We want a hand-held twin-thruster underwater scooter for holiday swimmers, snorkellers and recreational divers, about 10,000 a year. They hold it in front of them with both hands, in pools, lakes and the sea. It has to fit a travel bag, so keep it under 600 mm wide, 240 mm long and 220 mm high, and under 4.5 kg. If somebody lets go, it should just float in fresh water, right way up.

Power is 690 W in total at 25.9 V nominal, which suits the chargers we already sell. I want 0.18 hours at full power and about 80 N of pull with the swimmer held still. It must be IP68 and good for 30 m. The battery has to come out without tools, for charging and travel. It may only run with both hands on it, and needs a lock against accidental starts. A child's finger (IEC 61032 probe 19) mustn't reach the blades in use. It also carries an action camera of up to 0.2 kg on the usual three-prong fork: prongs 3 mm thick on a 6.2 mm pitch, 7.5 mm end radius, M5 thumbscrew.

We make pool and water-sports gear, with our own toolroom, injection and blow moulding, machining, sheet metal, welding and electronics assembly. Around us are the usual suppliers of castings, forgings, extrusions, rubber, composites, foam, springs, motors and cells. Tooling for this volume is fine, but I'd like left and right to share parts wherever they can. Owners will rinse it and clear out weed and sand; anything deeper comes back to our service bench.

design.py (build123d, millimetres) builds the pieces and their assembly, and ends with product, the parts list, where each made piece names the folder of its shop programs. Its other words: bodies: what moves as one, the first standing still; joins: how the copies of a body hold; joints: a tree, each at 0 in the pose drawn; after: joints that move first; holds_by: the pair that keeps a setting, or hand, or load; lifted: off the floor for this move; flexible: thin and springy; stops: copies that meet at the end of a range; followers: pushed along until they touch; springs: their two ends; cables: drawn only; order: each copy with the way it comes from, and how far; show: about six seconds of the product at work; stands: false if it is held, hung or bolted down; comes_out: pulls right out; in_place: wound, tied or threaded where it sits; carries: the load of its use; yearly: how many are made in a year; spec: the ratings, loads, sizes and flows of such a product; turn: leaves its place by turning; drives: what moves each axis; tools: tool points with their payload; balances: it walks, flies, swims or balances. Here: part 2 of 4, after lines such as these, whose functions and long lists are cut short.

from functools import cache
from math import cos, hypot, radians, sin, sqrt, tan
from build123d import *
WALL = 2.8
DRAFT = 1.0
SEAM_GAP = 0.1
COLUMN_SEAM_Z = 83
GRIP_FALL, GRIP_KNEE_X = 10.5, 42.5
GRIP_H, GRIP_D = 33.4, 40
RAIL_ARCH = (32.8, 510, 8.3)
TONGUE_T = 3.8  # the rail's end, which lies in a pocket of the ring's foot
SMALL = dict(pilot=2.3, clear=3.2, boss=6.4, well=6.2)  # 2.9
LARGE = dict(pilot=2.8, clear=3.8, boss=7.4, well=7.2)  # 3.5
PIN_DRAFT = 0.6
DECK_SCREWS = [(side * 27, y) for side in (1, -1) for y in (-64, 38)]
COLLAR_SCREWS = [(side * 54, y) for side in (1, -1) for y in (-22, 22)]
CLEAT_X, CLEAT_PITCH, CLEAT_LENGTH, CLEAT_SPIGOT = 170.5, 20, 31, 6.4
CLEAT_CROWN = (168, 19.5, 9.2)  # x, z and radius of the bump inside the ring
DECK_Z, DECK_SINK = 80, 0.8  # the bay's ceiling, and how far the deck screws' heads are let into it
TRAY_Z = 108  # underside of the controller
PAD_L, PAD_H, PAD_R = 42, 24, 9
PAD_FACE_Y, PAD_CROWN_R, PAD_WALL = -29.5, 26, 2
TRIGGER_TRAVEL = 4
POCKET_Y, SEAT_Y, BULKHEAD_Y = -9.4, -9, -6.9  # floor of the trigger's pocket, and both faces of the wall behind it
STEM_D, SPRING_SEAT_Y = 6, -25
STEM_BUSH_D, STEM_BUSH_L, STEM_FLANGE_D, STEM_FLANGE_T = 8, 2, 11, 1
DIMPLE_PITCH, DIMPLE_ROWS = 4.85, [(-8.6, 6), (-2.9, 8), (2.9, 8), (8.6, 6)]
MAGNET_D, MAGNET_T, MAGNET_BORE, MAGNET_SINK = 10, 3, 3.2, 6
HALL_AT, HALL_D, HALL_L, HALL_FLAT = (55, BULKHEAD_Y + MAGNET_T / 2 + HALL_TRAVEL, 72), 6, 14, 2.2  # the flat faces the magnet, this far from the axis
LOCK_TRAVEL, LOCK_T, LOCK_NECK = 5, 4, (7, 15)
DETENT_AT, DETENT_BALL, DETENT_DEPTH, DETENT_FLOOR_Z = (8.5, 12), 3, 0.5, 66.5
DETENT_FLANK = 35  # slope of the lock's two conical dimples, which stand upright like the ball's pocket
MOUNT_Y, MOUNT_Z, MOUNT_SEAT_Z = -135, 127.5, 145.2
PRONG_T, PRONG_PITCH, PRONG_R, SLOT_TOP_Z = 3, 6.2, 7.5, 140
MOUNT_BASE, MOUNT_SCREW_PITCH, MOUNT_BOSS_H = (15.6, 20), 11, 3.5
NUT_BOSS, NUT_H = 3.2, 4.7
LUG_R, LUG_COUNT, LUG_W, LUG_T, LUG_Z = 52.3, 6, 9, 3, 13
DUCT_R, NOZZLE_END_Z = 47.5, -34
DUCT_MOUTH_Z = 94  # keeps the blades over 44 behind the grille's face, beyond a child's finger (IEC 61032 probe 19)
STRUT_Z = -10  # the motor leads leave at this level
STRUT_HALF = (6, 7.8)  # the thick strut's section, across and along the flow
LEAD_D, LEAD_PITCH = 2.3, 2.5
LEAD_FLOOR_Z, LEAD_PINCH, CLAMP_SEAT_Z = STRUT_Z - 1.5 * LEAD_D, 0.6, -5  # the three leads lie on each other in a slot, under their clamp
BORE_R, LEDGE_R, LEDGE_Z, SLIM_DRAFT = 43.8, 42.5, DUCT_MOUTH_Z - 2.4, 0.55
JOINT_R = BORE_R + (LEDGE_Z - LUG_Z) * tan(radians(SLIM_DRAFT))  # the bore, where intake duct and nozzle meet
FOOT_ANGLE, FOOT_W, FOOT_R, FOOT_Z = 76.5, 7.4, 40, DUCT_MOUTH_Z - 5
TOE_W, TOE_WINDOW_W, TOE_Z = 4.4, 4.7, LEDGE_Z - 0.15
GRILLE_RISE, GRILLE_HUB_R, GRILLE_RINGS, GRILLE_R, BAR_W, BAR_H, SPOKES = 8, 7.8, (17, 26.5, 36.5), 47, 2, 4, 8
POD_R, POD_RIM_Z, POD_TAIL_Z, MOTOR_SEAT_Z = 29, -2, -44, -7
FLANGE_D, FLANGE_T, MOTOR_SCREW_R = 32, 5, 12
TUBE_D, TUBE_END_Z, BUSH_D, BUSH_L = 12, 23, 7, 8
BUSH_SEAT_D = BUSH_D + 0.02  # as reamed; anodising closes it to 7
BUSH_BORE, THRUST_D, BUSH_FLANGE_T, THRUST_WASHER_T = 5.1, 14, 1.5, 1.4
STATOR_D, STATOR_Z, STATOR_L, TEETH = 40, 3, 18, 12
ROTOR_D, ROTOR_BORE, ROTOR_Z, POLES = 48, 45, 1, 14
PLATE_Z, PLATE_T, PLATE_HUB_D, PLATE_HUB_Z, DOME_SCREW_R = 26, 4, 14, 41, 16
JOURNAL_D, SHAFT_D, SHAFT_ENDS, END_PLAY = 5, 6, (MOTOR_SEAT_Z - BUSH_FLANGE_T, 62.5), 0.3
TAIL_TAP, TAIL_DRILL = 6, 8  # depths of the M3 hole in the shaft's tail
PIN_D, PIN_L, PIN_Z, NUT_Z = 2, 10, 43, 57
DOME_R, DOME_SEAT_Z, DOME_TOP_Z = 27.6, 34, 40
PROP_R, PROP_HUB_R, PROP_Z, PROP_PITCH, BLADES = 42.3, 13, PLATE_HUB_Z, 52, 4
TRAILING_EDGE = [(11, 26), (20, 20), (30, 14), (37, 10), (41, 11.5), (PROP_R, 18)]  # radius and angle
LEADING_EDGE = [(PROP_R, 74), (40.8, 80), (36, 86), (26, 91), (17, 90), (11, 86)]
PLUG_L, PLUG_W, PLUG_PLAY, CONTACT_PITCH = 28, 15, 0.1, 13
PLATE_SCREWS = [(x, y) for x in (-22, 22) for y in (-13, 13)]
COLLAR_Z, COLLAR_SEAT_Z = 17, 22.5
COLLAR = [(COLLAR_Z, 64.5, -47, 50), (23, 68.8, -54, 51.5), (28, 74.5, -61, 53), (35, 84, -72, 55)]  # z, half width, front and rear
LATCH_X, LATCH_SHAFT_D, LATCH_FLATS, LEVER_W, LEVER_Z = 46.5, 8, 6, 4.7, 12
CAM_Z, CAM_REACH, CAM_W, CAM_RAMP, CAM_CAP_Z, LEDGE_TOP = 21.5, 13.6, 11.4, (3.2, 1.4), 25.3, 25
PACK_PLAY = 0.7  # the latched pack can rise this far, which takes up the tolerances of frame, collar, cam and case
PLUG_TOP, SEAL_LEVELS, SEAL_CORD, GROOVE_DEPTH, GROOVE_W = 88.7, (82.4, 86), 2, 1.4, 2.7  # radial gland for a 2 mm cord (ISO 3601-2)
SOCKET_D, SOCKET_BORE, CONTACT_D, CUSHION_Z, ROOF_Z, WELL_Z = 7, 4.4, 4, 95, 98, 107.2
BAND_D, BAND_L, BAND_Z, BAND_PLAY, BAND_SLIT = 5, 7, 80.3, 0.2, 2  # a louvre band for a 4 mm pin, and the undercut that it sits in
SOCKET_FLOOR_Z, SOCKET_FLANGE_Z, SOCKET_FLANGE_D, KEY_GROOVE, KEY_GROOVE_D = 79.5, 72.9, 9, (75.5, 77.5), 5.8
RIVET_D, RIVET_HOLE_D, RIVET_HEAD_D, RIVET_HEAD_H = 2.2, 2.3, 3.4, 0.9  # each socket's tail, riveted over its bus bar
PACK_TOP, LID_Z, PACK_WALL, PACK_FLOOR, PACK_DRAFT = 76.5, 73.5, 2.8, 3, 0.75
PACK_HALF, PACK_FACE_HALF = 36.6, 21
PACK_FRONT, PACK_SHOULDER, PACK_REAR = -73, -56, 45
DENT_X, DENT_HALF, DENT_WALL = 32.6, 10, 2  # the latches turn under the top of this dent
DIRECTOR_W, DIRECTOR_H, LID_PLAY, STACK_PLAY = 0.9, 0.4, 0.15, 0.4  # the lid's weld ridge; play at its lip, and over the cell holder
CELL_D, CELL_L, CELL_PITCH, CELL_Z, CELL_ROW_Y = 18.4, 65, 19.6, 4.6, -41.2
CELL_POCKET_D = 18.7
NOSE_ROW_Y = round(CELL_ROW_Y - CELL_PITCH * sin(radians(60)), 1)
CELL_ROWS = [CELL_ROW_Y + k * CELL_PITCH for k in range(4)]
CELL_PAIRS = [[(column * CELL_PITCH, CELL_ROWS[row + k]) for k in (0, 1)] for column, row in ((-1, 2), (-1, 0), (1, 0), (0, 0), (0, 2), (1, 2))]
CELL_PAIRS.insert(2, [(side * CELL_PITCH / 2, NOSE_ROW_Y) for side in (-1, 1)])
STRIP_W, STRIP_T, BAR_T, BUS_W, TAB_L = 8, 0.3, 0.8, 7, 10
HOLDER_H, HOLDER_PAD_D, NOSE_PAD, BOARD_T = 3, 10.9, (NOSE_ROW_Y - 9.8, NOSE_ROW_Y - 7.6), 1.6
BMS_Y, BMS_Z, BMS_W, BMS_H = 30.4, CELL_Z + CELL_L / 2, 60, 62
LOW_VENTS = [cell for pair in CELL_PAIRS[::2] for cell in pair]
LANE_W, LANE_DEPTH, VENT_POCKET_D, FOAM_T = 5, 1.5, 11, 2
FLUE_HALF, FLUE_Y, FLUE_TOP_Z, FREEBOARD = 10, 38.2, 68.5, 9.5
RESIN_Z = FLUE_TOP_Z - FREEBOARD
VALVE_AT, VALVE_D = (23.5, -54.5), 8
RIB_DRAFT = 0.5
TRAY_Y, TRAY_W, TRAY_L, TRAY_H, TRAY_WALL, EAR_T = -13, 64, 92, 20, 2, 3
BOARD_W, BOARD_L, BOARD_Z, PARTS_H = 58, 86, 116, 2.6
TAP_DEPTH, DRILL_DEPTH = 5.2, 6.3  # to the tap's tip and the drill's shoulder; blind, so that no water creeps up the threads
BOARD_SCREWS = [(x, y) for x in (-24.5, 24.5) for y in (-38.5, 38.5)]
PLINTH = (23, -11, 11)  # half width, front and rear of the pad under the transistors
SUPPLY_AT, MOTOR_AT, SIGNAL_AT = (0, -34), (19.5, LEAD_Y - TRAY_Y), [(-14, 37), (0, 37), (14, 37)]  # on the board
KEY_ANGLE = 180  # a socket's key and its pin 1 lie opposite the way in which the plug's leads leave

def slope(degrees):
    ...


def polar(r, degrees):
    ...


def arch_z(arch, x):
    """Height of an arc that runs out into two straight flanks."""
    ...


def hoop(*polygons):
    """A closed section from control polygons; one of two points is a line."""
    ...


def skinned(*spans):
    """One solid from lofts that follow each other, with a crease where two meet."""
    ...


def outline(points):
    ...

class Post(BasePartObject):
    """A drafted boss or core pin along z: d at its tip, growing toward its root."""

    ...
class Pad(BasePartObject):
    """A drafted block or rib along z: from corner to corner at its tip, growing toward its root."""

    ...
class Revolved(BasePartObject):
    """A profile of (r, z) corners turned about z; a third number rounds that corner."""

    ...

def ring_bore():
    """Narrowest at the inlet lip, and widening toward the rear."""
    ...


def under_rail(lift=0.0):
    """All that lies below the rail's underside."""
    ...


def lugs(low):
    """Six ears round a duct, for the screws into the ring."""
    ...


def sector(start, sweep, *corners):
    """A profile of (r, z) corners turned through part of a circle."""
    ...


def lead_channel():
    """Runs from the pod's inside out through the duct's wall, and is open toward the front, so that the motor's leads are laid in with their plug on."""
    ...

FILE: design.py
def thick_strut(start, end, keep):
    """The strut that carries the leads, divided where its nose, the lead clamp, sits on it."""
    with BuildPart() as strut:
        with BuildSketch(Plane.YZ.offset(start)):
            with Locations((0, STRUT_Z)):
                Ellipse(*STRUT_HALF)
        extrude(amount=end - start)
        split(bisect_by=Plane.XY.offset(CLAMP_SEAT_Z), keep=keep)
    return strut.part


@cache
def pod(wall=0.0):
    """The motor pod with its boat tail, or with a wall, its inside."""
    r = POD_R - wall
    with BuildPart() as body:
        with BuildSketch(Plane.XZ):
            with BuildLine():
                Bezier((r, STRUT_Z), (r - 0.5, STRUT_Z - 17 + wall / 2), (r * 0.55, POD_TAIL_Z + wall), (0, POD_TAIL_Z + wall))
                Polyline((0, POD_TAIL_Z + wall), (0, POD_RIM_Z + wall), (r + (0.15 if wall else -0.15), POD_RIM_Z + wall), (r, STRUT_Z))
            make_face()
        revolve(axis=Axis.Z)
    return body.part


def make_nozzle():
    """Rear half of the duct with motor pod, struts and outlet guard."""
    guard_r = GRILLE_RINGS[-1]
    with BuildPart() as nozzle:
        for count, start, thick, front, rear in ((3, 90, 2.4, -3, -31), (4, 30, 1.8, -5, -25), (4, 60, 1.8, -5, -25)):  # struts and guard vanes
            with BuildPart(mode=Mode.PRIVATE) as vane:
                with BuildSketch(Plane.YZ.offset(12)):
                    half = [(thick / 2 - 0.35, front), (thick / 2, STRUT_Z), (thick / 2 - 0.35, rear)]
                    Polygon(*half[::-1], *((-y, z) for y, z in half), align=None)
                extrude(amount=BORE_R + 1.5 - 12)
            with PolarLocations(0, count, start, 90 * count):
                add(vane.part)
        Revolved((guard_r - 0.6, -6), (guard_r - 0.9, STRUT_Z), (guard_r - 0.6, -24), (guard_r + 0.6, -24), (guard_r + 0.9, STRUT_Z), (guard_r + 0.6, -6))
        add(thick_strut(20, BORE_R + 1.5, Keep.BOTTOM))
        add(pod())
        Revolved((JOINT_R, LUG_Z + 1.5), (BORE_R + 0.1, STRUT_Z), (BORE_R + 0.4, NOZZLE_END_Z, 0.6), (DUCT_R - 0.5, NOZZLE_END_Z, 1), (DUCT_R, LUG_Z), (JOINT_R + 1.3, LUG_Z), (JOINT_R + 1.05, LUG_Z + 1.5))
        add(lugs(LUG_Z - LUG_T))
        with BuildPart(mode=Mode.SUBTRACT):
            add(pod(WALL))
            with PolarLocations(MOTOR_SCREW_R, 3, 60):
                Post(SMALL["well"] + 4.4, MOTOR_SEAT_Z + 2, POD_TAIL_Z, mode=Mode.SUBTRACT)
        Post(FLANGE_D + 0.1, MOTOR_SEAT_Z, POD_RIM_Z, 4, mode=Mode.SUBTRACT)  # pilot for the motor's flange
        Post(THRUST_D + 1, SHAFT_ENDS[0] - THRUST_WASHER_T - 0.6, POD_RIM_Z, DRAFT, mode=Mode.SUBTRACT)  # room for the thrust bearing
        with PolarLocations(MOTOR_SCREW_R, 3, 60):
            Post(SMALL["well"], MOTOR_SEAT_Z - 3, POD_TAIL_Z - 2, mode=Mode.SUBTRACT)
            Post(3.4, MOTOR_SEAT_Z - 4, MOTOR_SEAT_Z + 1, mode=Mode.SUBTRACT)
        Post(4, POD_TAIL_Z - 1, POD_TAIL_Z + 5, mode=Mode.SUBTRACT)  # drain
        add(lead_channel(), mode=Mode.SUBTRACT)
    return nozzle.part


def make_lead_clamp():
    """The thick strut's nose. Its blade shuts the slots in pod and duct, and the intake duct's rim presses its heel onto the leads, which takes any pull on them."""
    half, inner, outer, leads = LEAD_D / 2 - 0.03, POD_R - WALL + 0.1, DUCT_R - 0.25, LEAD_FLOOR_Z + 3 * LEAD_D
    with BuildPart() as clamp:
        add(thick_strut(POD_R, BORE_R - 0.1, Keep.TOP))
        with BuildSketch(Plane.XZ):  # blade, with the heel in the duct's wall
            Polygon((inner, POD_RIM_Z - 0.8), (inner, leads + 0.1), (BORE_R - 0.8, leads + 0.1), (BORE_R + 0.2, leads - LEAD_PINCH), (outer - 0.8, leads - LEAD_PINCH), (outer, leads + 0.1), (outer, CLAMP_SEAT_Z),
                    (JOINT_R, CLAMP_SEAT_Z), (JOINT_R, POD_RIM_Z - 0.8), align=None)
        extrude(amount=half, both=True)
        lean = (LUG_Z - CLAMP_SEAT_Z) * slope(SLIM_DRAFT)
        Pad((JOINT_R - 0.2, lean - half), (outer - lean, half - lean), LUG_Z, CLAMP_SEAT_Z, SLIM_DRAFT)
    return clamp.part


def grille_dome(low, high, r=DUCT_R):
    """The grille's dome, between two heights over its underside."""
    with BuildPart() as dome:
        with BuildSketch(Plane.XZ):
            with BuildLine():
                for lift in (low, high):
                    TangentArc((0, DUCT_MOUTH_Z + GRILLE_RISE + lift), (LEDGE_R, DUCT_MOUTH_Z + lift), tangent=(1, 0))
                Polyline((LEDGE_R, DUCT_MOUTH_Z + low), (r, DUCT_MOUTH_Z + low), (r, DUCT_MOUTH_Z + high), (LEDGE_R, DUCT_MOUTH_Z + high))
                Line((0, DUCT_MOUTH_Z + GRILLE_RISE + low), (0, DUCT_MOUTH_Z + GRILLE_RISE + high))
            make_face()
        revolve(axis=Axis.Z)
    return dome.part


def toe_wedge(width):
    """Gives a grille's leg, its toe and the window over the toe their drafted flanks."""
    with BuildPart() as wedge:
        Pad((GRILLE_RINGS[-1], -width / 2), (DUCT_R, width / 2), FOOT_Z - 1, DUCT_MOUTH_Z + 9, DRAFT)
        Post(2 * BORE_R, FOOT_Z - 1, DUCT_MOUTH_Z + 9, DRAFT, mode=Mode.INTERSECT)
    return wedge.part


def toe_window(low):
    """The opening over a toe, from low upward; it skims the leg's outer face."""
    high = DUCT_MOUTH_Z + BAR_H + 2
    inner = lambda z: (LEDGE_R - 0.35 - (z - TOE_Z) * slope(DRAFT), z)
    return toe_wedge(TOE_WINDOW_W) & sector(-8, 16, inner(low), (DUCT_R, low), (DUCT_R, high), inner(high))


def make_grille():
    """Its rim rests on the duct's mouth all round and carries all eight spokes, four of them by feet whose toes twist under the duct's ledges."""
    leg, top = LEDGE_R - 0.25, DUCT_MOUTH_Z + BAR_H - 0.6
    with BuildPart() as grille:
        with BuildSketch(Plane.XY.offset(FOOT_Z)):
            for r in GRILLE_RINGS[::-1]:
                Circle(r + BAR_W / 2)
                Circle(r - BAR_W / 2, mode=Mode.SUBTRACT)
            Circle(GRILLE_HUB_R)
            for start, reach in ((FOOT_ANGLE, leg - 0.9), (FOOT_ANGLE + 360 / SPOKES, BORE_R + 1)):
                with PolarLocations(0, SPOKES // 2, start):
                    Rectangle(reach, BAR_W, align=(Align.MIN, Align.CENTER))
        extrude(amount=20)
        add(grille_dome(0, BAR_H), mode=Mode.INTERSECT)
        Revolved((BORE_R, DUCT_MOUTH_Z), (GRILLE_R, DUCT_MOUTH_Z), (GRILLE_R, DUCT_MOUTH_Z + BAR_H, 1.2), (BORE_R, DUCT_MOUTH_Z + BAR_H))
        foot = toe_wedge(TOE_W) & sector(-8, 16, (FOOT_R + 0.1, top), (FOOT_R + 0.25, FOOT_Z), (BORE_R - 0.5, FOOT_Z), (BORE_R - 0.15, FOOT_Z + 0.5), (BORE_R - 0.15, TOE_Z), (leg, TOE_Z), (leg - 0.1, top))
        window = toe_window(DUCT_MOUTH_Z - 0.5)
        with PolarLocations(0, 4, FOOT_ANGLE):
            Pad((FOOT_R - 0.1, -FOOT_W / 2), (BORE_R + 1, FOOT_W / 2), DUCT_MOUTH_Z, top, 0)
            add(foot)
            add(window, mode=Mode.SUBTRACT)
    return grille.part


def blade_z(angle):
    return PROP_Z + 1.6 + (angle - TRAILING_EDGE[3][1]) * PROP_PITCH / 360


@cache
def blade():
    def section(angle):
        full = max(1 - ((angle - 52) / 46) ** 2, 0)
        root, tip = 0.8 + 1.3 * full, 0.5 + 0.45 * full
        return outline([(*polar(r, angle), blade_z(angle) + dz) for r, dz in ((9, -root), (PROP_R + 2, -tip), (PROP_R + 2, tip), (9, root))])
    with BuildPart() as part:
        with BuildSketch(Plane.XY.offset(PROP_Z - 5)):
            with BuildLine():
                trailing, leading = (Spline(*(polar(*p) for p in edge)) for edge in (TRAILING_EDGE, LEADING_EDGE))
                RadiusArc(trailing @ 1, leading @ 0, -PROP_R)
                RadiusArc(trailing @ 0, leading @ 1, -TRAILING_EDGE[0][0])
            make_face()
        extrude(amount=35)
        add(skinned([section(angle) for angle in range(6, 99, 7)]), mode=Mode.INTERSECT)
    return part.part


@cache
def over_blades(reach):
    """All that lies ahead of the blades' middle faces, out to reach."""
    first, inner, top = TRAILING_EDGE[3][1] - 4, PROP_HUB_R - 2, NUT_Z + 60
    wedge = skinned([outline([(*polar(r, angle), z) for r, z in ((inner, blade_z(angle)), (reach, blade_z(angle)), (reach, top), (inner, top))]) for angle in range(first, first + 360 // BLADES + 1, 6)])
    return [wedge.rotate(Axis.Z, 360 * k / BLADES) for k in range(BLADES)]


def make_propeller():
    """The nut clamps its hub on the rotor plate's."""
    top = NUT_Z + 7
    slim = PROP_HUB_R - (top - PROP_Z) * slope(PIN_DRAFT)
    with BuildPart() as propeller:
        Revolved((0, PROP_Z), (slim, PROP_Z), (PROP_HUB_R, top, 3), (0, top))
        add(over_blades(PROP_HUB_R + 3), mode=Mode.SUBTRACT)
        with BuildPart(mode=Mode.PRIVATE) as front:
            Revolved((0, PROP_Z), (PROP_HUB_R, PROP_Z), (slim, top, 3), (0, top))
        add([front.part & wedge for wedge in over_blades(PROP_HUB_R + 3)])
        with PolarLocations(0, BLADES):
            add(blade())
        Revolved((6.5, PROP_Z), (PROP_HUB_R - 2.2, PROP_Z), (PROP_HUB_R - 2.6, NUT_Z + 4), (8.1, NUT_Z + 4), (7.9, NUT_Z - 2.5), (6.7, NUT_Z - 2.5), mode=Mode.SUBTRACT)
        Revolved((0, PROP_Z), (SHAFT_D / 2 + 0.5, PROP_Z), (SHAFT_D / 2 + 0.13, PROP_Z + 0.5), (SHAFT_D / 2, NUT_Z - 2.5), (2.65, NUT_Z - 2.5), (2.65, NUT_Z), (5.8, NUT_Z), (6.1, NUT_Z + 7), (0, NUT_Z + 7), mode=Mode.SUBTRACT)
        Pad((-PIN_L / 2 - 0.15, -PIN_D / 2 - 0.03), (PIN_L / 2 + 0.15, PIN_D / 2 + 0.03), PIN_Z + PIN_D / 2 + 0.3, PROP_Z - 1, mode=Mode.SUBTRACT)  # its closed ends keep the drive pin in
    return propeller.part


@cache
def dome(wall=0.0):
    r, top = DOME_R - wall, DOME_TOP_Z - wall
    with BuildPart() as body:
        with BuildSketch(Plane.XZ):
            with BuildLine():
                Polyline((PROP_HUB_R, top), (0, top), (0, POD_RIM_Z + 1 - wall), (r, POD_RIM_Z + 1 - wall), (r - 0.4, PLATE_Z + 1))
                Bezier((r - 0.4, PLATE_Z + 1), (r - 0.55, top - 5.5 + wall / 2), (PROP_HUB_R + 8 - wall / 2, top), (PROP_HUB_R, top))
            make_face()
        revolve(axis=Axis.Z)
    return body.part


def make_motor_dome():
    """Covers the rotor and turns with it."""
    with BuildPart() as cap:
        add(dome())
        with BuildPart(mode=Mode.SUBTRACT):
            add(dome(2))
            with PolarLocations(DOME_SCREW_R, 2):
                Post(SMALL["well"] + 3.4, PLATE_Z + PLATE_T, DOME_TOP_Z, mode=Mode.SUBTRACT)
        with PolarLocations(DOME_SCREW_R, 2):
            Post(SMALL["well"], DOME_SEAT_Z, DOME_TOP_Z + 1, DRAFT, mode=Mode.SUBTRACT)
            Post(3.4, DOME_SEAT_Z + 1, PLATE_Z + 1, mode=Mode.SUBTRACT)
        with PolarLocations(DOME_SCREW_R, 2, 90):  # flushing holes
            Post(3, DOME_TOP_Z + 1, DOME_SEAT_Z, mode=Mode.SUBTRACT)
        Post(PLATE_HUB_D + 0.15, DOME_TOP_Z + 1, DOME_TOP_Z - 3, 3, mode=Mode.SUBTRACT)
    return cap.part


def chamfered(r, z, way, size=0.4, up=1):
    """The two corners of a chamfer at (r, z), which cuts toward way in r and toward up in z."""
    return [(r + way * size, z), (r, z + up * size)]


def make_bearing_tube():
    """Anodised and sealed all over, its bore too."""
    top, flange_r, tube_r = MOTOR_SEAT_Z + FLANGE_T, FLANGE_D / 2 - 0.03, TUBE_D / 2 - 0.03
    with BuildPart() as tube:
        Revolved(*chamfered(BUSH_SEAT_D / 2, MOTOR_SEAT_Z, 1)[::-1], *chamfered(flange_r, MOTOR_SEAT_Z, -1), *chamfered(flange_r, top, -1, up=-1)[::-1], (7.5, top), (7.5, STATOR_Z), (tube_r, STATOR_Z),
                 *chamfered(tube_r, TUBE_END_Z, -1, up=-1)[::-1], *chamfered(BUSH_SEAT_D / 2, TUBE_END_Z, 1, up=-1))
        with PolarLocations(MOTOR_SCREW_R, 3, 60):
            Post(3, MOTOR_SEAT_Z, top, 0, mode=Mode.SUBTRACT)
    return tube.part


def make_rotor_plate():
    top, seat_r = PLATE_Z + PLATE_T, ROTOR_BORE / 2 - 0.03
    with BuildPart() as plate:
        Revolved(*chamfered(SHAFT_D / 2, PLATE_Z, 1)[::-1], *chamfered(seat_r, PLATE_Z, -1), (seat_r, top - 1), (ROTOR_D / 2, top - 1), *chamfered(ROTOR_D / 2, top, -1, up=-1)[::-1], (PLATE_HUB_D / 2, top),
                 *chamfered(PLATE_HUB_D / 2, PLATE_HUB_Z, -1, up=-1)[::-1], *chamfered(SHAFT_D / 2, PLATE_HUB_Z, 1, up=-1))
        with PolarLocations(DOME_SCREW_R, 2):
            Post(3, PLATE_Z, top, 0, mode=Mode.SUBTRACT)
        for start in (60, 120):  # water flushes the motor through these
            with PolarLocations(DOME_SCREW_R, 2, start):
                Post(6, PLATE_Z, top, 0, mode=Mode.SUBTRACT)
    return plate.part


SHAFT_STEPS = dict(journal=JOURNAL_D - 0.03, collar=8, seat=SHAFT_D + 0.025, free=SHAFT_D - 0.04, relief=3.8, thread=5)
COLLAR_FACE_Z, RELIEF_Z = TUBE_END_Z + BUSH_FLANGE_T + END_PLAY, NUT_Z - 3


def make_shaft():
    """The rotor plate's seat is knurled; the thrust washer is screwed to the tail."""
    r = {name: d / 2 for name, d in SHAFT_STEPS.items()}
    tail, nose = SHAFT_ENDS
    with BuildPart() as shaft:
        Revolved((0, tail), *chamfered(r["journal"], tail, -1, 0.3), (r["journal"], COLLAR_FACE_Z),
                 (r["collar"], COLLAR_FACE_Z), (r["collar"], PLATE_Z), (r["seat"], PLATE_Z), (r["seat"], PLATE_HUB_Z - 1), (r["free"], PLATE_HUB_Z - 0.5), (r["free"], RELIEF_Z - 0.5), (r["thread"], RELIEF_Z),
                 (r["relief"], RELIEF_Z), (r["relief"], RELIEF_Z + 2), (r["thread"], RELIEF_Z + 2), *chamfered(r["thread"], nose, -1, 0.5, -1)[::-1], (0, nose))
        with Locations((0, 0, PIN_Z)):
            Cylinder(PIN_D / 2, 10, rotation=(0, 90, 0), mode=Mode.SUBTRACT)
        with Locations((0, 0, tail)):
            Revolved((0, -1), (1.5, -1), (1.5, TAIL_TAP), (1.25, TAIL_TAP), (1.25, TAIL_DRILL - 1.25 / slope(59)), (0, TAIL_DRILL), mode=Mode.SUBTRACT)
    return shaft.part


def make_stator():
    """Bought: laminated core and windings under an epoxy coat."""
    with BuildPart() as stator:
        with BuildSketch(Plane.XY.offset(STATOR_Z)):
            Circle(STATOR_D / 2)
            Circle(STATOR_D / 2 - 1.6, mode=Mode.SUBTRACT)
            with PolarLocations(STATOR_D / 2, TEETH, 180 / TEETH):
                Rectangle(5, 1.8, mode=Mode.SUBTRACT)
            with PolarLocations(13.8, TEETH):
                Rectangle(10.5, 2.8)
            Circle(9.5)
            Circle(TUBE_D / 2, mode=Mode.SUBTRACT)
        extrude(amount=STATOR_L)
        with BuildPart(mode=Mode.PRIVATE) as coil:
            for r, width in ((10.3, 4.8), (17.8, 8)):
                with BuildSketch(Plane.YZ.offset(r)):
                    with Locations((0, STATOR_Z + STATOR_L / 2)):
                        SlotOverall(STATOR_L + 6.6, width, rotation=90)
            loft()
        with PolarLocations(0, TEETH):
            add(coil.part)
    return stator.part


def make_magnet_ring():
    """Bought with the stator: a steel ring with coated magnets."""
    with BuildPart() as rotor:
        with BuildSketch(Plane.XY.offset(ROTOR_Z)):
            Circle(ROTOR_D / 2)
            Circle(ROTOR_BORE / 2, mode=Mode.SUBTRACT)
        extrude(amount=PLATE_Z + PLATE_T - 1 - ROTOR_Z)
        with PolarLocations(0, POLES):
            add(sector(0, 0.8 * 360 / POLES, (STATOR_D / 2 + 0.5, STATOR_Z), (ROTOR_BORE / 2 + 0.5, STATOR_Z), (ROTOR_BORE / 2 + 0.5, STATOR_Z + STATOR_L), (STATOR_D / 2 + 0.5, STATOR_Z + STATOR_L)))
    return rotor.part


def make_bush():
    """Bought, and drawn free: pressed in, its bore closes to 5.05 and runs with 0.08 of play. Three grooves lead water along the bore and across the flange."""
    bore, end = BUSH_BORE / 2, BUSH_FLANGE_T - BUSH_L
    with BuildPart() as bush:
        Revolved((bore, BUSH_FLANGE_T), (THRUST_D / 2, BUSH_FLANGE_T), (THRUST_D / 2, 0), (BUSH_D / 2 + 0.025, 0), (BUSH_D / 2 + 0.025, end + 0.4), (BUSH_D / 2 - 0.3, end), (bore, end))
        with PolarLocations(0, 3):
            Pad((1, -0.5), (bore + 0.35, 0.5), end, BUSH_FLANGE_T, 0, mode=Mode.SUBTRACT)
            Pad((1, -0.4), (THRUST_D, 0.4), BUSH_FLANGE_T - 0.6, BUSH_FLANGE_T + 0.1, 30, mode=Mode.SUBTRACT)
    return bush.part


def make_thrust_washer():
    """Its ground face runs on the rear bush's wet flange, at 0.4 MPa and 2 m/s under full thrust. It drags with 0.02 N m, and its locked screw holds it to the shaft with 0.4."""
    with BuildPart() as washer:
        with BuildSketch():
            Circle(THRUST_D / 2)
            Circle(1.6, mode=Mode.SUBTRACT)
        extrude(amount=THRUST_WASHER_T)
    return washer.part


# ---- Triggers, lock, camera fork, cleats ----
def pad_crown(wall=0.0):
    return Solid.make_cylinder(PAD_CROWN_R - wall, 60, Plane((-30, PAD_FACE_Y + PAD_CROWN_R, 0), x_dir=(0, 1, 0), z_dir=(1, 0, 0)))


def make_trigger():
    rim = POCKET_Y - TRIGGER_TRAVEL
    with BuildPart() as trigger:
        with BuildSketch(Plane.XZ.offset(-rim)):
            RectangleRounded(PAD_L, PAD_H, PAD_R)
        extrude(amount=20, taper=PIN_DRAFT)
        add(pad_crown(), mode=Mode.INTERSECT)
        fillet(trigger.faces().sort_by(Axis.Y)[0].edges(), 1.6)
        with BuildPart(mode=Mode.SUBTRACT):
            with BuildSketch(Plane.XZ.offset(-rim)):
                RectangleRounded(PAD_L - 2 * PAD_WALL, PAD_H - 2 * PAD_WALL, PAD_R - PAD_WALL)
            extrude(amount=20, taper=PIN_DRAFT)
            add(pad_crown(PAD_WALL + 0.6), mode=Mode.INTERSECT)
        with Locations(Rot(-90, 0, 0)):  # spring seat and stem
            Post(STEM_D + 4, SPRING_SEAT_Y, PAD_FACE_Y + 2)
            Post(STEM_D - 0.3, BULKHEAD_Y, SPRING_SEAT_Y - 1, 0.5)
            Post(SMALL["pilot"] - 0.25, PAD_FACE_Y + 2.3, BULKHEAD_Y + 1, 0.55, mode=Mode.SUBTRACT)
        for height, count in DIMPLE_ROWS:
            r = PAD_CROWN_R + 1.9
            with Locations((0, PAD_FACE_Y + PAD_CROWN_R - sqrt(r * r - (height * r / PAD_CROWN_R) ** 2), height * r / PAD_CROWN_R)), GridLocations(DIMPLE_PITCH, 0, count, 1):
                Sphere(2.6, rotation=(0, 0, -90), mode=Mode.SUBTRACT)
    return trigger.part


def make_stem_bush():
    """Seats the spring on the bulkhead. Out of the frame it rests on the magnet, and so keeps the bulkhead's gap open."""
    with BuildPart() as bush:
        Revolved((STEM_D / 2 + 0.05, -STEM_FLANGE_T), (STEM_FLANGE_D / 2, -STEM_FLANGE_T), (STEM_FLANGE_D / 2, 0), (STEM_BUSH_D / 2, 0), (STEM_BUSH_D / 2 - 0.03, STEM_BUSH_L), (STEM_D / 2, STEM_BUSH_L))
    return bush.part


def make_hall_switch():
    """Bought: its element lies 0.5 under the middle of the flat, senses square to it, and answers to a north pole only."""
    with BuildPart() as switch:
        add(rod(HALL_D, HALL_L, 0.5))
        Pad((HALL_FLAT, -HALL_D), (HALL_D, HALL_D), 0, HALL_L, 0, mode=Mode.SUBTRACT)
    return switch.part


def make_trigger_magnet():
    """Bought: the countersink is in its south face, so its screw seats only with north toward the pad."""
    bore, sink = MAGNET_BORE / 2, MAGNET_SINK / 2
    with BuildPart() as magnet:
        Revolved((bore, 0), (MAGNET_D / 2, 0), (MAGNET_D / 2, MAGNET_T), (sink, MAGNET_T), (bore, MAGNET_T - sink + bore))
    return magnet.part


def make_switch_lock():
    """Slid inward, its finger stands behind the right trigger's magnet; a ball holds it in either of two dimples."""
    inner, outer = GRIP_D / 2 - WALL - 0.3, GRIP_D / 2 + 0.2
    finger, tip = MAGNET_D / 2 - 1.8 + LOCK_TRAVEL, BULKHEAD_Y + MAGNET_T + 0.3
    with BuildPart() as lock:
        with BuildSketch():
            Polygon((finger, tip), (finger + 3, tip), (finger + 6, 8), (23, 8), (23, inner), (LOCK_NECK[1], inner), (LOCK_NECK[1], outer + 1), (LOCK_NECK[0], outer + 1), (LOCK_NECK[0], inner), (-1, inner), (-1, 8), (finger, 8), align=None)
        extrude(amount=LOCK_T / 2, both=True)
        with BuildSketch():
            with Locations((sum(LOCK_NECK) / 2, outer + 1)):
                RectangleRounded(21, 2, 0.6)
                with Locations((0, 1)), GridLocations(4, 0, 4, 1):
                    Circle(0.9)
        extrude(amount=3, both=True)
        apex = DETENT_BALL / 2 / cos(radians(DETENT_FLANK))
        with Locations(*((DETENT_AT[0] + shift, DETENT_AT[1], DETENT_DEPTH - LOCK_T / 2 - DETENT_BALL / 2) for shift in (0, LOCK_TRAVEL))), Locations(Rot(0, -GRIP_FALL, 0)):
            Revolved((0, 0), (apex / slope(DETENT_FLANK), 0), (0, apex), mode=Mode.SUBTRACT)
    return lock.part


def make_camera_fork():
    half, base = MOUNT_BASE[0] / 2, MOUNT_SEAT_Z - MOUNT_Z
    slot = SLOT_TOP_Z - MOUNT_Z
    with BuildPart() as fork:
        with BuildSketch(Plane.YZ):
            with BuildLine():
                Polyline((PRONG_R, 0), (PRONG_R, slot - 1), (MOUNT_BASE[1] / 2, slot + 2), (MOUNT_BASE[1] / 2, base), (-MOUNT_BASE[1] / 2, base), (-MOUNT_BASE[1] / 2, slot + 2), (-PRONG_R, slot - 1), (-PRONG_R, 0))
                ThreePointArc((-PRONG_R, 0), (0, -PRONG_R), (PRONG_R, 0))
            make_face()
        extrude(amount=half, both=True)
        with BuildSketch(Plane.XZ):  # drafted both ways from the parting
            Rectangle(2 * half, 60)
            with Locations((0, slot - 25)), GridLocations(PRONG_PITCH, 0, 2, 1):
                RectangleRounded(PRONG_PITCH - PRONG_T, 50, 1.2, mode=Mode.SUBTRACT)
        extrude(amount=MOUNT_BASE[1] / 2 + 1, both=True, taper=0.55, mode=Mode.INTERSECT)
        with Locations(Rot(0, -90, 0)):
            Post(12, half + NUT_BOSS, half - 1)
        with BuildSketch(Plane.YZ.offset(-half - NUT_BOSS)):  # the M5 nut is bonded in this pocket, and the thumbscrew draws it onto the floor
            RegularPolygon(4.04, 6, major_radius=False)
        extrude(amount=NUT_H, mode=Mode.SUBTRACT)
        Cylinder(2.65, 30, rotation=(0, 90, 0), mode=Mode.SUBTRACT)
        with GridLocations(0, MOUNT_SCREW_PITCH, 1, 2):
            Post(SMALL["boss"] - 0.1, base + MOUNT_BOSS_H, base - 1)
            Post(SMALL["pilot"] - 0.1, base - 4.6, base + MOUNT_BOSS_H + 1, 0.5, mode=Mode.SUBTRACT)
    return fork.part


CLEAT_ORIGIN = Location((CLEAT_X, 0, 0))


def make_right_cleat():
    """Lies in the ring's bore; the rail's screws draw it down."""
    x, z, r = CLEAT_CROWN
    foot = arch_z(RAIL_ARCH, CLEAT_X - CLEAT_SPIGOT / 2) + TONGUE_T + 0.3
    with BuildPart() as cleat:
        with BuildSketch(Plane.XZ):
            with Locations((x - CLEAT_X, z)):
                Circle(r)
        extrude(amount=CLEAT_LENGTH / 2, both=True)
        fillet(cleat.edges().filter_by(GeomType.CIRCLE), 2.5)
        add(CLEAT_ORIGIN.inverse() * ring_bore(), mode=Mode.INTERSECT)
        with GridLocations(0, CLEAT_PITCH, 1, 2):
            Post(CLEAT_SPIGOT - 0.1, foot, z + 6.9)
            Post(SMALL["pilot"] - 0.1, z + r - 2, foot - 1, 0.5, mode=Mode.SUBTRACT)
    return cleat.part


def make_left_cleat():
    return mirror(make_right_cleat(), Plane.YZ)


# ---- Bay collar and latches ----
@cache
def collar_body(wall=0.0):
    def section(z, half, front, rear):
        grown = wall * 1.45
        halves = []
        for end in (front + grown, rear - wall * 1.05):
            quarter = [(half - grown, 0), (half - grown, 0.3 * end), (0.9 * half - grown, 0.68 * end), (0.58 * half - grown / 2, 0.98 * end), (0.2 * half, end)]
            halves.append([(x, y, z) for x, y in (*quarter, *((-x, y) for x, y in quarter[::-1]))])
        return hoop(halves[0], halves[1][::-1])
    rows = COLLAR if not wall else [[a + (b - a) * wall / (COLLAR[1][0] - COLLAR_Z) * 0.9 for a, b in zip(*COLLAR[:2])], *COLLAR[1:-1], [COLLAR[-1][0] + 0.3, *COLLAR[-1][1:]]]
    return skinned([section(*row) for row in rows])

def pack_outline(inward=0.0):
    with BuildSketch() as plan:
        right = [(PACK_FACE_HALF, PACK_FRONT), (PACK_HALF, PACK_SHOULDER), (PACK_HALF, PACK_REAR)]
        Polygon(*right, *((-x, y) for x, y in right[::-1]), align=None)
        for y, radius in ((PACK_FRONT, 7), (PACK_SHOULDER, 18), (PACK_REAR, 12)):
            fillet(plan.vertices().filter_by_position(Axis.Y, y - 0.01, y + 0.01), radius)
        if inward:
            offset(amount=-inward)
    return plan.sketch


def collar_opening():
    with BuildPart() as opening:
        with BuildSketch(Plane.XY.offset(COLLAR_Z - 1)):
            add(pack_outline(-0.3))
        extrude(amount=20, taper=-PACK_DRAFT)
    return opening.part


def make_bay_collar():
    """The fairing round the pack; its two cheeks house the latches."""
    with BuildPart() as collar:
        add(collar_body())
        add(under_rail(-SEAM_GAP), mode=Mode.INTERSECT)
        with BuildPart(mode=Mode.SUBTRACT):
            add(collar_body(WALL))
            with Locations(*COLLAR_SCREWS):
                Post(SMALL["well"] + 3.6, COLLAR_SEAT_Z + 1, COLLAR_Z, mode=Mode.SUBTRACT)
            for side in (1, -1):
                with Locations((side * LATCH_X, 0)):
                    Post(20.4, CAM_Z, COLLAR_Z, 3, mode=Mode.SUBTRACT)
                    Pad((-side * 9.6, -CAM_W / 2 - 4), (-side * 6.2, -CAM_W / 2 - 0.04), LEDGE_TOP - 0.5, COLLAR_Z, mode=Mode.SUBTRACT)  # stop, shut
                    Pad((side * (CAM_W / 2 + 0.04), 6.4), (side * (CAM_W / 2 + 4), 11), LEDGE_TOP - 0.5, COLLAR_Z, mode=Mode.SUBTRACT)  # stop, open
        with Locations(*COLLAR_SCREWS):
            Post(SMALL["well"], COLLAR_SEAT_Z - WALL, COLLAR_Z - 1, mode=Mode.SUBTRACT)
            Post(SMALL["clear"], COLLAR_Z, COLLAR_SEAT_Z + 2, mode=Mode.SUBTRACT)
            Post(SMALL["boss"] + 0.3, COLLAR_SEAT_Z, COLLAR_SEAT_Z + 2, 8, mode=Mode.SUBTRACT)
        with GridLocations(2 * LATCH_X, 0, 2, 1):
            Post(16.4, COLLAR_Z + 2.2, COLLAR_Z - 1, mode=Mode.SUBTRACT)
            Post(LATCH_SHAFT_D + 0.2, COLLAR_Z, CAM_Z + 1, mode=Mode.SUBTRACT)
        add(collar_opening(), mode=Mode.SUBTRACT)
        Pad((-PACK_HALF - 9, PACK_FRONT - 9), (PACK_HALF + 9, PACK_SHOULDER - 5), 40, COLLAR_Z, mode=Mode.SUBTRACT)  # blunts both horns
    return collar.part


def double_d(grow):
    with BuildSketch() as section:
        Circle(LATCH_SHAFT_D / 2 + grow)
        Rectangle(LATCH_FLATS + 2 * grow, 20, mode=Mode.INTERSECT)
    return section.sketch


def make_latch_lever():
    disc = COLLAR_Z - 0.3
    with BuildPart() as lever:
        with BuildSketch(Plane.XY.offset(disc)):
            with Locations((0, 6.5)):
                SlotOverall(26, LEVER_W, rotation=90)
        extrude(amount=LEVER_Z - disc, taper=DRAFT)
        fillet(lever.faces().sort_by(Axis.Z)[0].edges(), 0.8)
        Revolved((0, disc), (7.8, disc), (7.75, COLLAR_Z + 1.5), (LATCH_SHAFT_D / 2, COLLAR_Z + 1.5), (LATCH_SHAFT_D / 2 - 0.03, CAM_Z - 0.2), (0, CAM_Z - 0.2))
        with BuildSketch(Plane.XY.offset(CAM_Z - 0.2)):
            add(double_d(-0.05))
        extrude(amount=CAM_CAP_Z - CAM_Z + 0.2, taper=PIN_DRAFT)
        Post(SMALL["pilot"] - 0.1, COLLAR_Z - 1.5, CAM_CAP_Z + 1, 0.5, mode=Mode.SUBTRACT)
    return lever.part


def make_latch_cam():
    """Its tongue, with a ramp on each edge, draws the pack up against its air cushion and reaches 3 under the ledge."""
    run, rise = CAM_RAMP
    with BuildPart() as cam:
        with BuildSketch(Plane.YZ):
            Polygon((-CAM_W / 2, CAM_Z), (CAM_W / 2, CAM_Z), (CAM_W / 2 - 0.04, LEDGE_TOP - rise), (CAM_W / 2 - run, LEDGE_TOP), (run - CAM_W / 2, LEDGE_TOP), (0.04 - CAM_W / 2, LEDGE_TOP - rise), align=None)
        extrude(amount=-CAM_REACH - 1)
        Post(2 * CAM_REACH - 0.1, LEDGE_TOP + 1, CAM_Z - 1, mode=Mode.INTERSECT)
        Post(12, CAM_CAP_Z + 1.5, CAM_Z, DRAFT)
        with BuildSketch(Plane.XY.offset(CAM_Z)):
            add(double_d(0.04))
        extrude(amount=CAM_CAP_Z - CAM_Z, taper=PIN_DRAFT, mode=Mode.SUBTRACT)
        Post(SMALL["clear"], CAM_CAP_Z + 2, CAM_Z + 1, mode=Mode.SUBTRACT)
    return cam.part


# ---- Battery ----
@cache
def pack_room():
    """The inside of the battery case, less its ribs."""
    with BuildPart() as room:
        with BuildSketch(Plane.XY.offset(LID_Z)):
            add(pack_outline(PACK_WALL))
        extrude(amount=PACK_FLOOR - LID_Z, taper=PACK_DRAFT)
        fillet(room.faces().sort_by(Axis.Z)[0].edges(), 1)
        for side in (1, -1):
            Pad((side * (DENT_X - DENT_WALL), -DENT_HALF - PACK_WALL), (side * 40, DENT_HALF + PACK_WALL), LEDGE_TOP + PACK_WALL, 0, mode=Mode.SUBTRACT)
            for y in CELL_ROWS[:-1]:  # stiffeners, between the cells
                Pad((side * 27.2, y + CELL_PITCH / 2 - 0.5), (side * 40, y + CELL_PITCH / 2 + 0.5), FLUE_TOP_Z, 0, RIB_DRAFT, mode=Mode.SUBTRACT)
            for y in (BMS_Y - 1.7, BMS_Y + BOARD_T + 0.7):  # guides for the protection board
                Pad((side * (BMS_W / 2 - 0.8), y), (side * 40, y + 1), 48, 0, RIB_DRAFT, mode=Mode.SUBTRACT)
            Pad((side * FLUE_HALF, FLUE_Y), (side * (FLUE_HALF + 1), PACK_REAR), FLUE_TOP_Z, 0, RIB_DRAFT, mode=Mode.SUBTRACT)  # sides of the flue
    return room.part


def make_battery_case():
    """Its floor has a pocket under each cell that vents downward, and lanes from these to the flue."""
    right = [(CELL_PITCH / 2, NOSE_ROW_Y), (CELL_PITCH, CELL_ROW_Y), (CELL_PITCH, BMS_Y)]
    loop = [*right, *((-x, y) for x, y in right[::-1])]
    with BuildPart() as case:
        with BuildSketch(Plane.XY.offset(LID_Z)):
            add(pack_outline())
        extrude(amount=-LID_Z, taper=PACK_DRAFT)
        fillet(case.faces().sort_by(Axis.Z)[0].edges(), 3)
        add(pack_room(), mode=Mode.SUBTRACT)
        for side in (1, -1):
            Pad((side * DENT_X, -DENT_HALF), (side * 40, DENT_HALF), LEDGE_TOP, -1, mode=Mode.SUBTRACT)
        with BuildSketch(Plane.XY.offset(PACK_FLOOR)):
            for a, b in (*zip(loop, [*loop[1:], loop[0]]), ((0, CELL_ROWS[0]), (0, BMS_Y))):
                SlotCenterPoint((Vector(a) + Vector(b)) / 2, b, LANE_W)
            with Locations(*LOW_VENTS):
                Circle(VENT_POCKET_D / 2)
            with Locations((0, BMS_Y)):
                RectangleRounded(VENT_POCKET_D, FLUE_Y + 2 - BMS_Y, 1, align=(Align.CENTER, Align.MIN))
        extrude(amount=-LANE_DEPTH, mode=Mode.SUBTRACT)
    return case.part


FLUE_FOOT = Pos(0, FLUE_Y - (FLUE_TOP_Z - PACK_FLOOR - FOAM_T) * slope(RIB_DRAFT), PACK_FLOOR + FOAM_T) * Rot(90 - RIB_DRAFT, 0, 0)


def make_vent_mat():
    """Self-adhesive closed-cell foam, squeezed under the cells: it keeps the resin off their vents and out of the lanes, and a venting cell blows through it."""
    right = [(CELL_PITCH / 2 + 4.7, NOSE_PAD[1] + 0.1), (CELL_PITCH + 6.4, CELL_ROW_Y - 2.8), (CELL_PITCH + 6.4, FLUE_FOOT.position.Y - 0.05)]
    with BuildPart() as mat:
        with BuildSketch():
            Polygon(*right, *((-x, y) for x, y in right[::-1]), align=None)
            with Locations(*((x, y) for x, y in LOW_VENTS if y > NOSE_ROW_Y)):
                Circle(CELL_D / 2 - 0.2)
            with Locations(*holder_pads()):
                Circle(HOLDER_PAD_D / 2, mode=Mode.SUBTRACT)
        extrude(amount=FOAM_T)
    return mat.part


def make_flue_strip():
    """The same foam, stuck on two ribs of the case to close the flue."""
    with BuildPart() as strip:
        with BuildSketch():
            Rectangle(2 * FLUE_HALF + 6, FLUE_TOP_Z - PACK_FLOOR - FOAM_T, align=(Align.CENTER, Align.MIN))
        extrude(amount=FOAM_T)
    return strip.part


def make_relief_valve():
    """Bought: it is bonded into the port through which the resin was poured; the water presses it onto its flange."""
    r, low = VALVE_D / 2 - 0.04, LID_Z - PACK_TOP - 0.5
    with BuildPart() as valve:
        Revolved((0, -0.5), (r - 1.2, -0.5), (r - 1.2, low), *chamfered(r, low, -1), (r, 0), (r + 1.5, 0), (r + 1.5, 1.2, 0.6), (0, 1.2))
    return valve.part


def make_battery_lid():
    """Moulded round both sockets and welded dry onto the case; the oval boss carries both seals."""
    over_holder = 2 * CELL_Z - PACK_FLOOR + CELL_L + STACK_PLAY
    with BuildPart() as lid:
        with BuildSketch(Plane.XY.offset(LID_Z)):
            add(pack_outline())
        extrude(amount=PACK_TOP - LID_Z, taper=DRAFT)
        with BuildSketch(Plane.XY.offset(LID_Z)):
            add(pack_outline(PACK_WALL + LID_PLAY))
            add(pack_outline(PACK_WALL + 1.8), mode=Mode.SUBTRACT)
        extrude(amount=-2.5, taper=DRAFT)
        with BuildSketch(Plane.XY.offset(LID_Z)):  # energy director, drawn into the rim that it melts into as the lid sinks home
            add(pack_outline((PACK_WALL - DIRECTOR_W) / 2))
            add(pack_outline((PACK_WALL + DIRECTOR_W) / 2), mode=Mode.SUBTRACT)
        extrude(amount=-DIRECTOR_H, taper=40)
        for x, y in holder_pads():  # at depth the lid sags onto the cell holder here; the rear two pass beside the bus bars
            with Locations((x, y)):
                if y < 0:
                    Post(10, over_holder, LID_Z + 1)
                    Post(6.6, LID_Z, over_holder - 1, mode=Mode.SUBTRACT)
                else:
                    Pad((x * 0.25, -3.8), (x * 0.45, 3.8), over_holder, LID_Z + 1)
        with Locations(VALVE_AT):
            Post(VALVE_D, LID_Z, PACK_TOP, mode=Mode.SUBTRACT)
        with BuildSketch(Plane.XY.offset(PACK_TOP)):
            SlotOverall(PLUG_L + 0.1, PLUG_W + 0.1)
        extrude(amount=PLUG_TOP - PACK_TOP, taper=0.5)
        chamfer(lid.faces().sort_by(Axis.Z)[-1].edges(), 0.8)
        for z in SEAL_LEVELS:
            with BuildSketch(Plane.XY.offset(z)):
                SlotOverall(PLUG_L + 4, PLUG_W + 4)
                SlotOverall(PLUG_L - 2 * GROOVE_DEPTH, PLUG_W - 2 * GROOVE_DEPTH, mode=Mode.SUBTRACT)
            extrude(amount=GROOVE_W / 2, both=True, mode=Mode.SUBTRACT)
        with GridLocations(CONTACT_PITCH, 0, 2, 1):
            add(make_contact_socket(), mode=Mode.SUBTRACT)
            Post(SOCKET_D - 0.3, SOCKET_FLOOR_Z - 1.8, PLUG_TOP + 1, 0, mode=Mode.SUBTRACT)
        Pad((-1, -3.4), (1, 3.4), PLUG_TOP - 2.5, LID_Z - 1, mode=Mode.SUBTRACT)
    return lid.part


def make_contact_seal():
    """A silicone O-ring, drawn round the oval boss."""
    r = PLUG_W / 2 - GROOVE_DEPTH + SEAL_CORD / 2
    with BuildPart() as seal:
        with BuildSketch(mode=Mode.PRIVATE) as path:
            SlotCenterToCenter(PLUG_L - PLUG_W, 2 * r)
        with BuildSketch(Plane.YZ):
            with Locations((r, 0)):
                Circle(SEAL_CORD / 2)
        sweep(path=path.sketch.wire())
    return seal.part


def make_contact_socket(riveted=True):
    """Its outer groove keys it in the lid's plastic; the louvre band sits between the shoulders of the inner one.

    Its tail is riveted cold over the bus bar, against an anvil in the bore, so neither heat nor load reaches the plastic.
    """
    r, bore, top, (low, high), root = SOCKET_D / 2, SOCKET_BORE / 2, PLUG_TOP - 0.2, KEY_GROOVE, KEY_GROOVE_D / 2
    under_bar, head_d = SOCKET_FLANGE_Z - BAR_T, RIVET_HEAD_D if riveted else RIVET_D
    with BuildPart() as socket:
        Post(head_d, under_bar - round(RIVET_HEAD_H * (RIVET_HEAD_D / head_d) ** 2, 2), under_bar, 0)
        Revolved((0, under_bar), (RIVET_D / 2, under_bar), (RIVET_D / 2, SOCKET_FLANGE_Z), (SOCKET_FLANGE_D / 2, SOCKET_FLANGE_Z), (SOCKET_FLANGE_D / 2, LID_Z), (r, LID_Z),
                 (r, low), (root, low), (root, high), (r, high), *chamfered(r, top, -1, 0.15, -1)[::-1], *chamfered(bore, top, 1, 0.3, -1), (bore, SOCKET_FLOOR_Z), (0, SOCKET_FLOOR_Z - bore / slope(59)))
        Post(BAND_D, BAND_Z, BAND_Z + BAND_L + BAND_PLAY, 0, mode=Mode.SUBTRACT)
    return socket.part


def make_contact_band():
    """Bought: a slit, waisted louvre band that springs out into the socket's undercut and onto the pin."""
    r, waist = BAND_D / 2 + 0.04, CONTACT_D / 2 - 0.15
    with BuildPart() as band:
        Revolved((r, 0), (r, 1.2), (waist + 0.2, BAND_L / 2), (r, BAND_L - 1.2), (r, BAND_L), (r - 0.2, BAND_L), (r - 0.2, BAND_L - 1.2), (waist, BAND_L / 2), (r - 0.2, 1.2), (r - 0.2, 0))
        Pad((0, -BAND_SLIT / 2), (BAND_D, BAND_SLIT / 2), 0, BAND_L, 0, mode=Mode.SUBTRACT)
    return band.part


def holder_pads():
    return [(side * CELL_PITCH / 2, y + CELL_PITCH / 2) for side in (1, -1) for y in CELL_ROWS[:-1]]


def make_cell_holder():
    """The cells' ends lie at z = 0, on pads that leave lanes for the strips."""
    cells = [cell for pair in CELL_PAIRS for cell in pair]
    with BuildPart() as holder:
        with BuildSketch():
            with Locations(*cells):
                Circle(CELL_PITCH / 2 + 0.7)
            with Locations(*holder_pads(), (0, NOSE_ROW_Y + 5.7), *((side * CELL_PITCH / 2, CELL_ROW_Y - 5.7) for side in (1, -1))):
                Circle(5)
        extrude(amount=HOLDER_H)
        with Locations(*cells):
            Post(CELL_POCKET_D, 0, HOLDER_H + 1, 0, mode=Mode.SUBTRACT)
        with Locations(*holder_pads()):
            Post(HOLDER_PAD_D, PACK_FLOOR - CELL_Z, 0, DRAFT)
            Post(5.4, PACK_FLOOR - CELL_Z - 1, HOLDER_H + 1, 2, mode=Mode.SUBTRACT)
        Pad((-11, NOSE_PAD[0]), (11, NOSE_PAD[1]), PACK_FLOOR - CELL_Z, 0)
    return holder.part


def strip(*points):
    """A strip of one width through these cell centres."""
    with BuildPart() as metal:
        with BuildSketch():
            for a, b in zip(points, points[1:]):
                SlotCenterPoint((Vector(a) + Vector(b)) / 2, b, STRIP_W)
        extrude(amount=STRIP_T)
    return metal.part


BENT_LINK = [*CELL_PAIRS[1][::-1], *CELL_PAIRS[2]]


def make_straight_link():
    return strip((0, CELL_ROWS[0]), (0, CELL_ROWS[-1]))


def make_bent_link():
    return strip(*BENT_LINK)


def make_square_link():
    with BuildPart() as link:
        with BuildSketch():
            RectangleRounded(CELL_PITCH + STRIP_W, CELL_PITCH + STRIP_W, STRIP_W / 2)
            RectangleRounded(CELL_PITCH - STRIP_W, CELL_PITCH - STRIP_W, 1, mode=Mode.SUBTRACT)
        extrude(amount=STRIP_T)
    return link.part


def angle_strip(start, width, thick, drop):
    """A strip that runs rearward from start, over the protection board's edge, and turns down onto its open rear face."""
    face = BMS_Y + BOARD_T
    with BuildPart() as metal:
        with BuildSketch(Plane.YZ) as side:
            Polygon((start, 0), (face, 0), (face, -drop), (face + thick, -drop), (face + thick, thick), (start, thick), align=None)
            fillet(side.vertices().sort_by_distance((face + thick, thick, 0))[0], 2 * thick)
            fillet(side.vertices().sort_by_distance((face, 0, 0))[0], thick)
        extrude(amount=width / 2, both=True)
    return metal.part


def make_end_link():
    return angle_strip(CELL_ROWS[2] - STRIP_W / 2, STRIP_W, STRIP_T, TAB_L)


def make_bus_bar():
    with BuildPart() as bar:
        add(angle_strip(-4, BUS_W, BAR_T, TAB_L + 2.5))
        Cylinder(RIVET_HOLE_D / 2, 4, mode=Mode.SUBTRACT)
    return bar.part


def bare_board(width, length, holes=(), radius=2):
    with BuildPart() as board:
        with BuildSketch():
            RectangleRounded(width, length, radius)
            if holes:
                with Locations(*holes):
                    Circle(1.6, mode=Mode.SUBTRACT)
        extrude(amount=BOARD_T)
    return board.part


def make_protection_board():
    return bare_board(BMS_W, BMS_H)


def make_thermistor():
    with BuildPart() as bead:
        Box(3, 1.5, 6)
    return bead.part


def make_pack_resin():
    """Dosed by weight through the port in the welded lid, where a probe checks its level. It bears the water's pressure and takes up the cells' heat.

    It ends under the upper holder. The flue's mouth stands 29 cm3 higher, and the fattest cells and 2% too much resin take 8 of them.
    """
    top = CELL_Z + CELL_L
    with BuildPart() as resin:
        add(pack_room())
        split(bisect_by=Plane.XY.offset(RESIN_Z), keep=Keep.BOTTOM)
        add([Pos(0, 0, PACK_FLOOR) * make_vent_mat(), FLUE_FOOT * make_flue_strip()], mode=Mode.SUBTRACT)
        Pad((-FLUE_HALF - 0.5, FLUE_Y - 1), (FLUE_HALF + 0.5, PACK_REAR), PACK_FLOOR, LID_Z, 0, mode=Mode.SUBTRACT)
        with BuildPart(mode=Mode.SUBTRACT):  # it also fills the narrow gaps in and round what follows
            with Locations(*(cell for pair in CELL_PAIRS for cell in pair)):
                Post(CELL_POCKET_D, CELL_Z, top, 0)
            with BuildSketch(Plane.XY.offset(PACK_FLOOR)):  # lower holder and links
                Polygon(*(plan := [(CELL_PITCH + 10.7, BMS_Y), (CELL_PITCH + 10.7, CELL_ROW_Y - 6), (CELL_PITCH / 2 + 10.7, NOSE_ROW_Y - 6), (CELL_PITCH / 2 + 5, NOSE_ROW_Y - 10.7)]), *((-x, y) for x, y in plan[::-1]), align=None)
            extrude(amount=CELL_Z + HOLDER_H + 0.1 - PACK_FLOOR, dir=(0, 0, 1))
            Pad((-BMS_W / 2 - 0.1, BMS_Y - 1.3), (BMS_W / 2 + 0.1, BMS_Y + BOARD_T + PARTS_H), CELL_Z - 0.5, top + 0.5, 0)  # board and its parts
            Pad((-1.6, CELL_ROWS[-1]), (1.6, BMS_Y), BMS_Z - 3.1, BMS_Z + 3.1, 0)  # thermistor
    return resin.part.solids().sort_by(SortBy.VOLUME)[-1]


# ---- Bay plate ----
SUPPLY_D, SUPPLY_Z = 3.6, ROOF_Z + 2.4
FERRULE_D, FERRULE_BORE, FERRULE_L, FERRULE_HOLE_D, TERMINAL_SCREW_L = 3.2, 2.8, 9, 3.3, 4  # DIN 46228-1, 4 mm2


def supply_ways(grow=0.0):
    """The two supply leads, where they leave the pins' tails forward; they fill their holes in the well's wall, which so holds the resin."""
    return [Solid.make_cylinder(SUPPLY_D / 2 + grow, 20, Plane((side * CONTACT_PITCH / 2, 0, SUPPLY_Z), z_dir=(0, -1, 0))) for side in (1, -1)]


def pin_well(top=WELL_Z):
    with BuildPart() as well:
        with BuildSketch(Plane.XY.offset(ROOF_Z)):
            SlotOverall(PLUG_L + 1, PLUG_W + 1)
        extrude(amount=top - ROOF_Z, taper=-DRAFT)
    return well.part


def make_bay_plate():
    """An oval collar for the pack's boss, with a well on top in which the pins' tails are potted.

    The seals sweep 2 cm3 of air into the 2.4 cm3 above the boss, which then pushes back with 33 N.
    """
    with BuildPart() as plate:
        with BuildSketch(Plane.XY.offset(COLUMN_SEAM_Z)):
            RectangleRounded(2 * PLATE_SCREWS[-1][0] + 10, 2 * PLATE_SCREWS[-1][1] + 10, 5)
        extrude(amount=WALL)
        for reach in (WELL_Z, DECK_Z):
            with BuildSketch(Plane.XY.offset(COLUMN_SEAM_Z + 1)):
                SlotOverall(PLUG_L + 5.8, PLUG_W + 5.8)
            extrude(amount=reach - COLUMN_SEAM_Z - 1, taper=PIN_DRAFT)
        with BuildSketch(Plane.XY.offset(DECK_Z)):
            SlotOverall(PLUG_L + 2 * PLUG_PLAY + 0.1, PLUG_W + 2 * PLUG_PLAY + 0.1)
        extrude(amount=CUSHION_Z - DECK_Z, taper=0.5, mode=Mode.SUBTRACT)
        chamfer(plate.faces().sort_by(Axis.Z)[0].inner_wires()[0].edges(), 0.8)
        add(pin_well(), mode=Mode.SUBTRACT)
        with GridLocations(CONTACT_PITCH, 0, 2, 1):
            Post(CONTACT_D + 1, CUSHION_Z - 1, ROOF_Z + 1, 0, mode=Mode.SUBTRACT)
        add(supply_ways(), mode=Mode.SUBTRACT)
        with Locations(*PLATE_SCREWS):
            Post(SMALL["boss"], COLUMN_SEAM_Z + 9.5, COLUMN_SEAM_Z + 1)
            Post(SMALL["pilot"] - 0.05, COLUMN_SEAM_Z + 7.8, COLUMN_SEAM_Z - 1, 0.5, mode=Mode.SUBTRACT)
    return plate.part


PIN_TIP_Z, PIN_TAIL_Z, PIN_HEAD_D = SOCKET_FLOOR_Z + 2 * PACK_PLAY, SUPPLY_Z + FERRULE_D / 2 + TERMINAL_SCREW_L, 6
FERRULE_FRAME = Pos(0, -PIN_HEAD_D / 2, SUPPLY_Z) * Rot(-90, 0, 0)
PIN_SEAT_D = CONTACT_D + 1.04


def make_contact_pin():
    """Its seat in the bay plate is knurled. A set screw clamps the lead's crimped ferrule in its head, so no heat reaches the plastic; the potting locks the screw."""
    r, seat = CONTACT_D / 2, PIN_SEAT_D / 2
    with BuildPart() as pin:
        Revolved((0, PIN_TIP_Z), *chamfered(r, PIN_TIP_Z, -1, 0.8), (r, CUSHION_Z - 0.9), (seat, CUSHION_Z), (seat, ROOF_Z), (PIN_HEAD_D / 2, ROOF_Z), (PIN_HEAD_D / 2, PIN_TAIL_Z), (0, PIN_TAIL_Z))
        with Locations((0, 0, SUPPLY_Z)):
            Cylinder(FERRULE_HOLE_D / 2, 10, rotation=(90, 0, 0), mode=Mode.SUBTRACT)
        Post(3, SUPPLY_Z, PIN_TAIL_Z, 0, mode=Mode.SUBTRACT)
    return pin.part


def make_pin_resin():
    with BuildPart() as resin:
        add(pin_well(WELL_Z - 0.2))
        with GridLocations(CONTACT_PITCH, 0, 2, 1):
            Post(PIN_HEAD_D + 0.04, ROOF_Z, PIN_TAIL_Z, 0, mode=Mode.SUBTRACT)
            with Locations(FERRULE_FRAME):
                Post(FERRULE_D + 0.04, 0, FERRULE_L, 0, mode=Mode.SUBTRACT)
        add(supply_ways(), mode=Mode.SUBTRACT)
    return resin.part


# ---- Controller and lights ----
BOARD_LEVEL = BOARD_Z - TRAY_Z
# Place on the board and turn of each socket: supply, right and left motor; left trigger, lights and right trigger
POWER_SOCKETS = [(SUPPLY_AT, -90), (MOTOR_AT, 0), ((-MOTOR_AT[0], MOTOR_AT[1]), 180)]
SIGNAL_SOCKETS = list(zip(SIGNAL_AT, (180, 90, 0)))


def socket_pins(pins, at=(0, 0), turn=0):
    """Where a socket's pins stand, from pin 1 on."""
    count, r, _ = pins
    return [(at[0] + x, at[1] + y) for x, y in (polar(r, turn + KEY_ANGLE + 360 * k / count) for k in range(count))]


@cache
def tray_room(top=TRAY_H + 1):
    half, front, rear = PLINTH
    with BuildPart() as room:
        with BuildSketch(Plane.XY.offset(TRAY_WALL)):
            RectangleRounded(BOARD_W + 0.8, BOARD_L + 0.8, 2.4)
        extrude(amount=top - TRAY_WALL, taper=-2.5)
        Pad((-half, front), (half, rear), BOARD_LEVEL - 1, 1, 10, mode=Mode.SUBTRACT)
        for x, y in BOARD_SCREWS:
            Pad((x * 0.87, y * 0.92), (x * 1.5, y * 1.3), BOARD_LEVEL, 1, 5, mode=Mode.SUBTRACT)
    return room.part


def make_controller_tray():
    with BuildPart() as tray:
        with BuildSketch(Plane.XY.offset(EAR_T)):
            RectangleRounded(TRAY_W + 0.6, TRAY_L + 0.6, 5)
        extrude(amount=TRAY_H - EAR_T, taper=1.5)
        with BuildSketch(Plane.XY.offset(EAR_T)):
            RectangleRounded(TRAY_W + 0.6, TRAY_L + 0.6, 5)
            with Locations(*((x, y - TRAY_Y - 3 * (1 if y > 0 else -1)) for x, y in DECK_SCREWS)):
                SlotOverall(14.6, 8.6, rotation=90)
        extrude(amount=-EAR_T, taper=3)
        add(tray_room(), mode=Mode.SUBTRACT)
        with Locations(*((x, y - TRAY_Y) for x, y in DECK_SCREWS)):
            Post(LARGE["clear"], -1, EAR_T + 1, 4, mode=Mode.SUBTRACT)
        half, front, rear = PLINTH
        Pad((2.5 - half, front + 2.5), (half - 2.5, rear - 2.5), EAR_T - 0.2, -1, 10, mode=Mode.SUBTRACT)  # water reaches the transistors' pad here
        with Locations(*((*at, BOARD_LEVEL) for at in BOARD_SCREWS)):
            Revolved((0, 1), (1.5, 1), (1.5, -TAP_DEPTH), (1.25, -TAP_DEPTH), (1.25, -DRILL_DEPTH), (0, -DRILL_DEPTH - 1.25 / slope(59)), mode=Mode.SUBTRACT)
    return tray.part
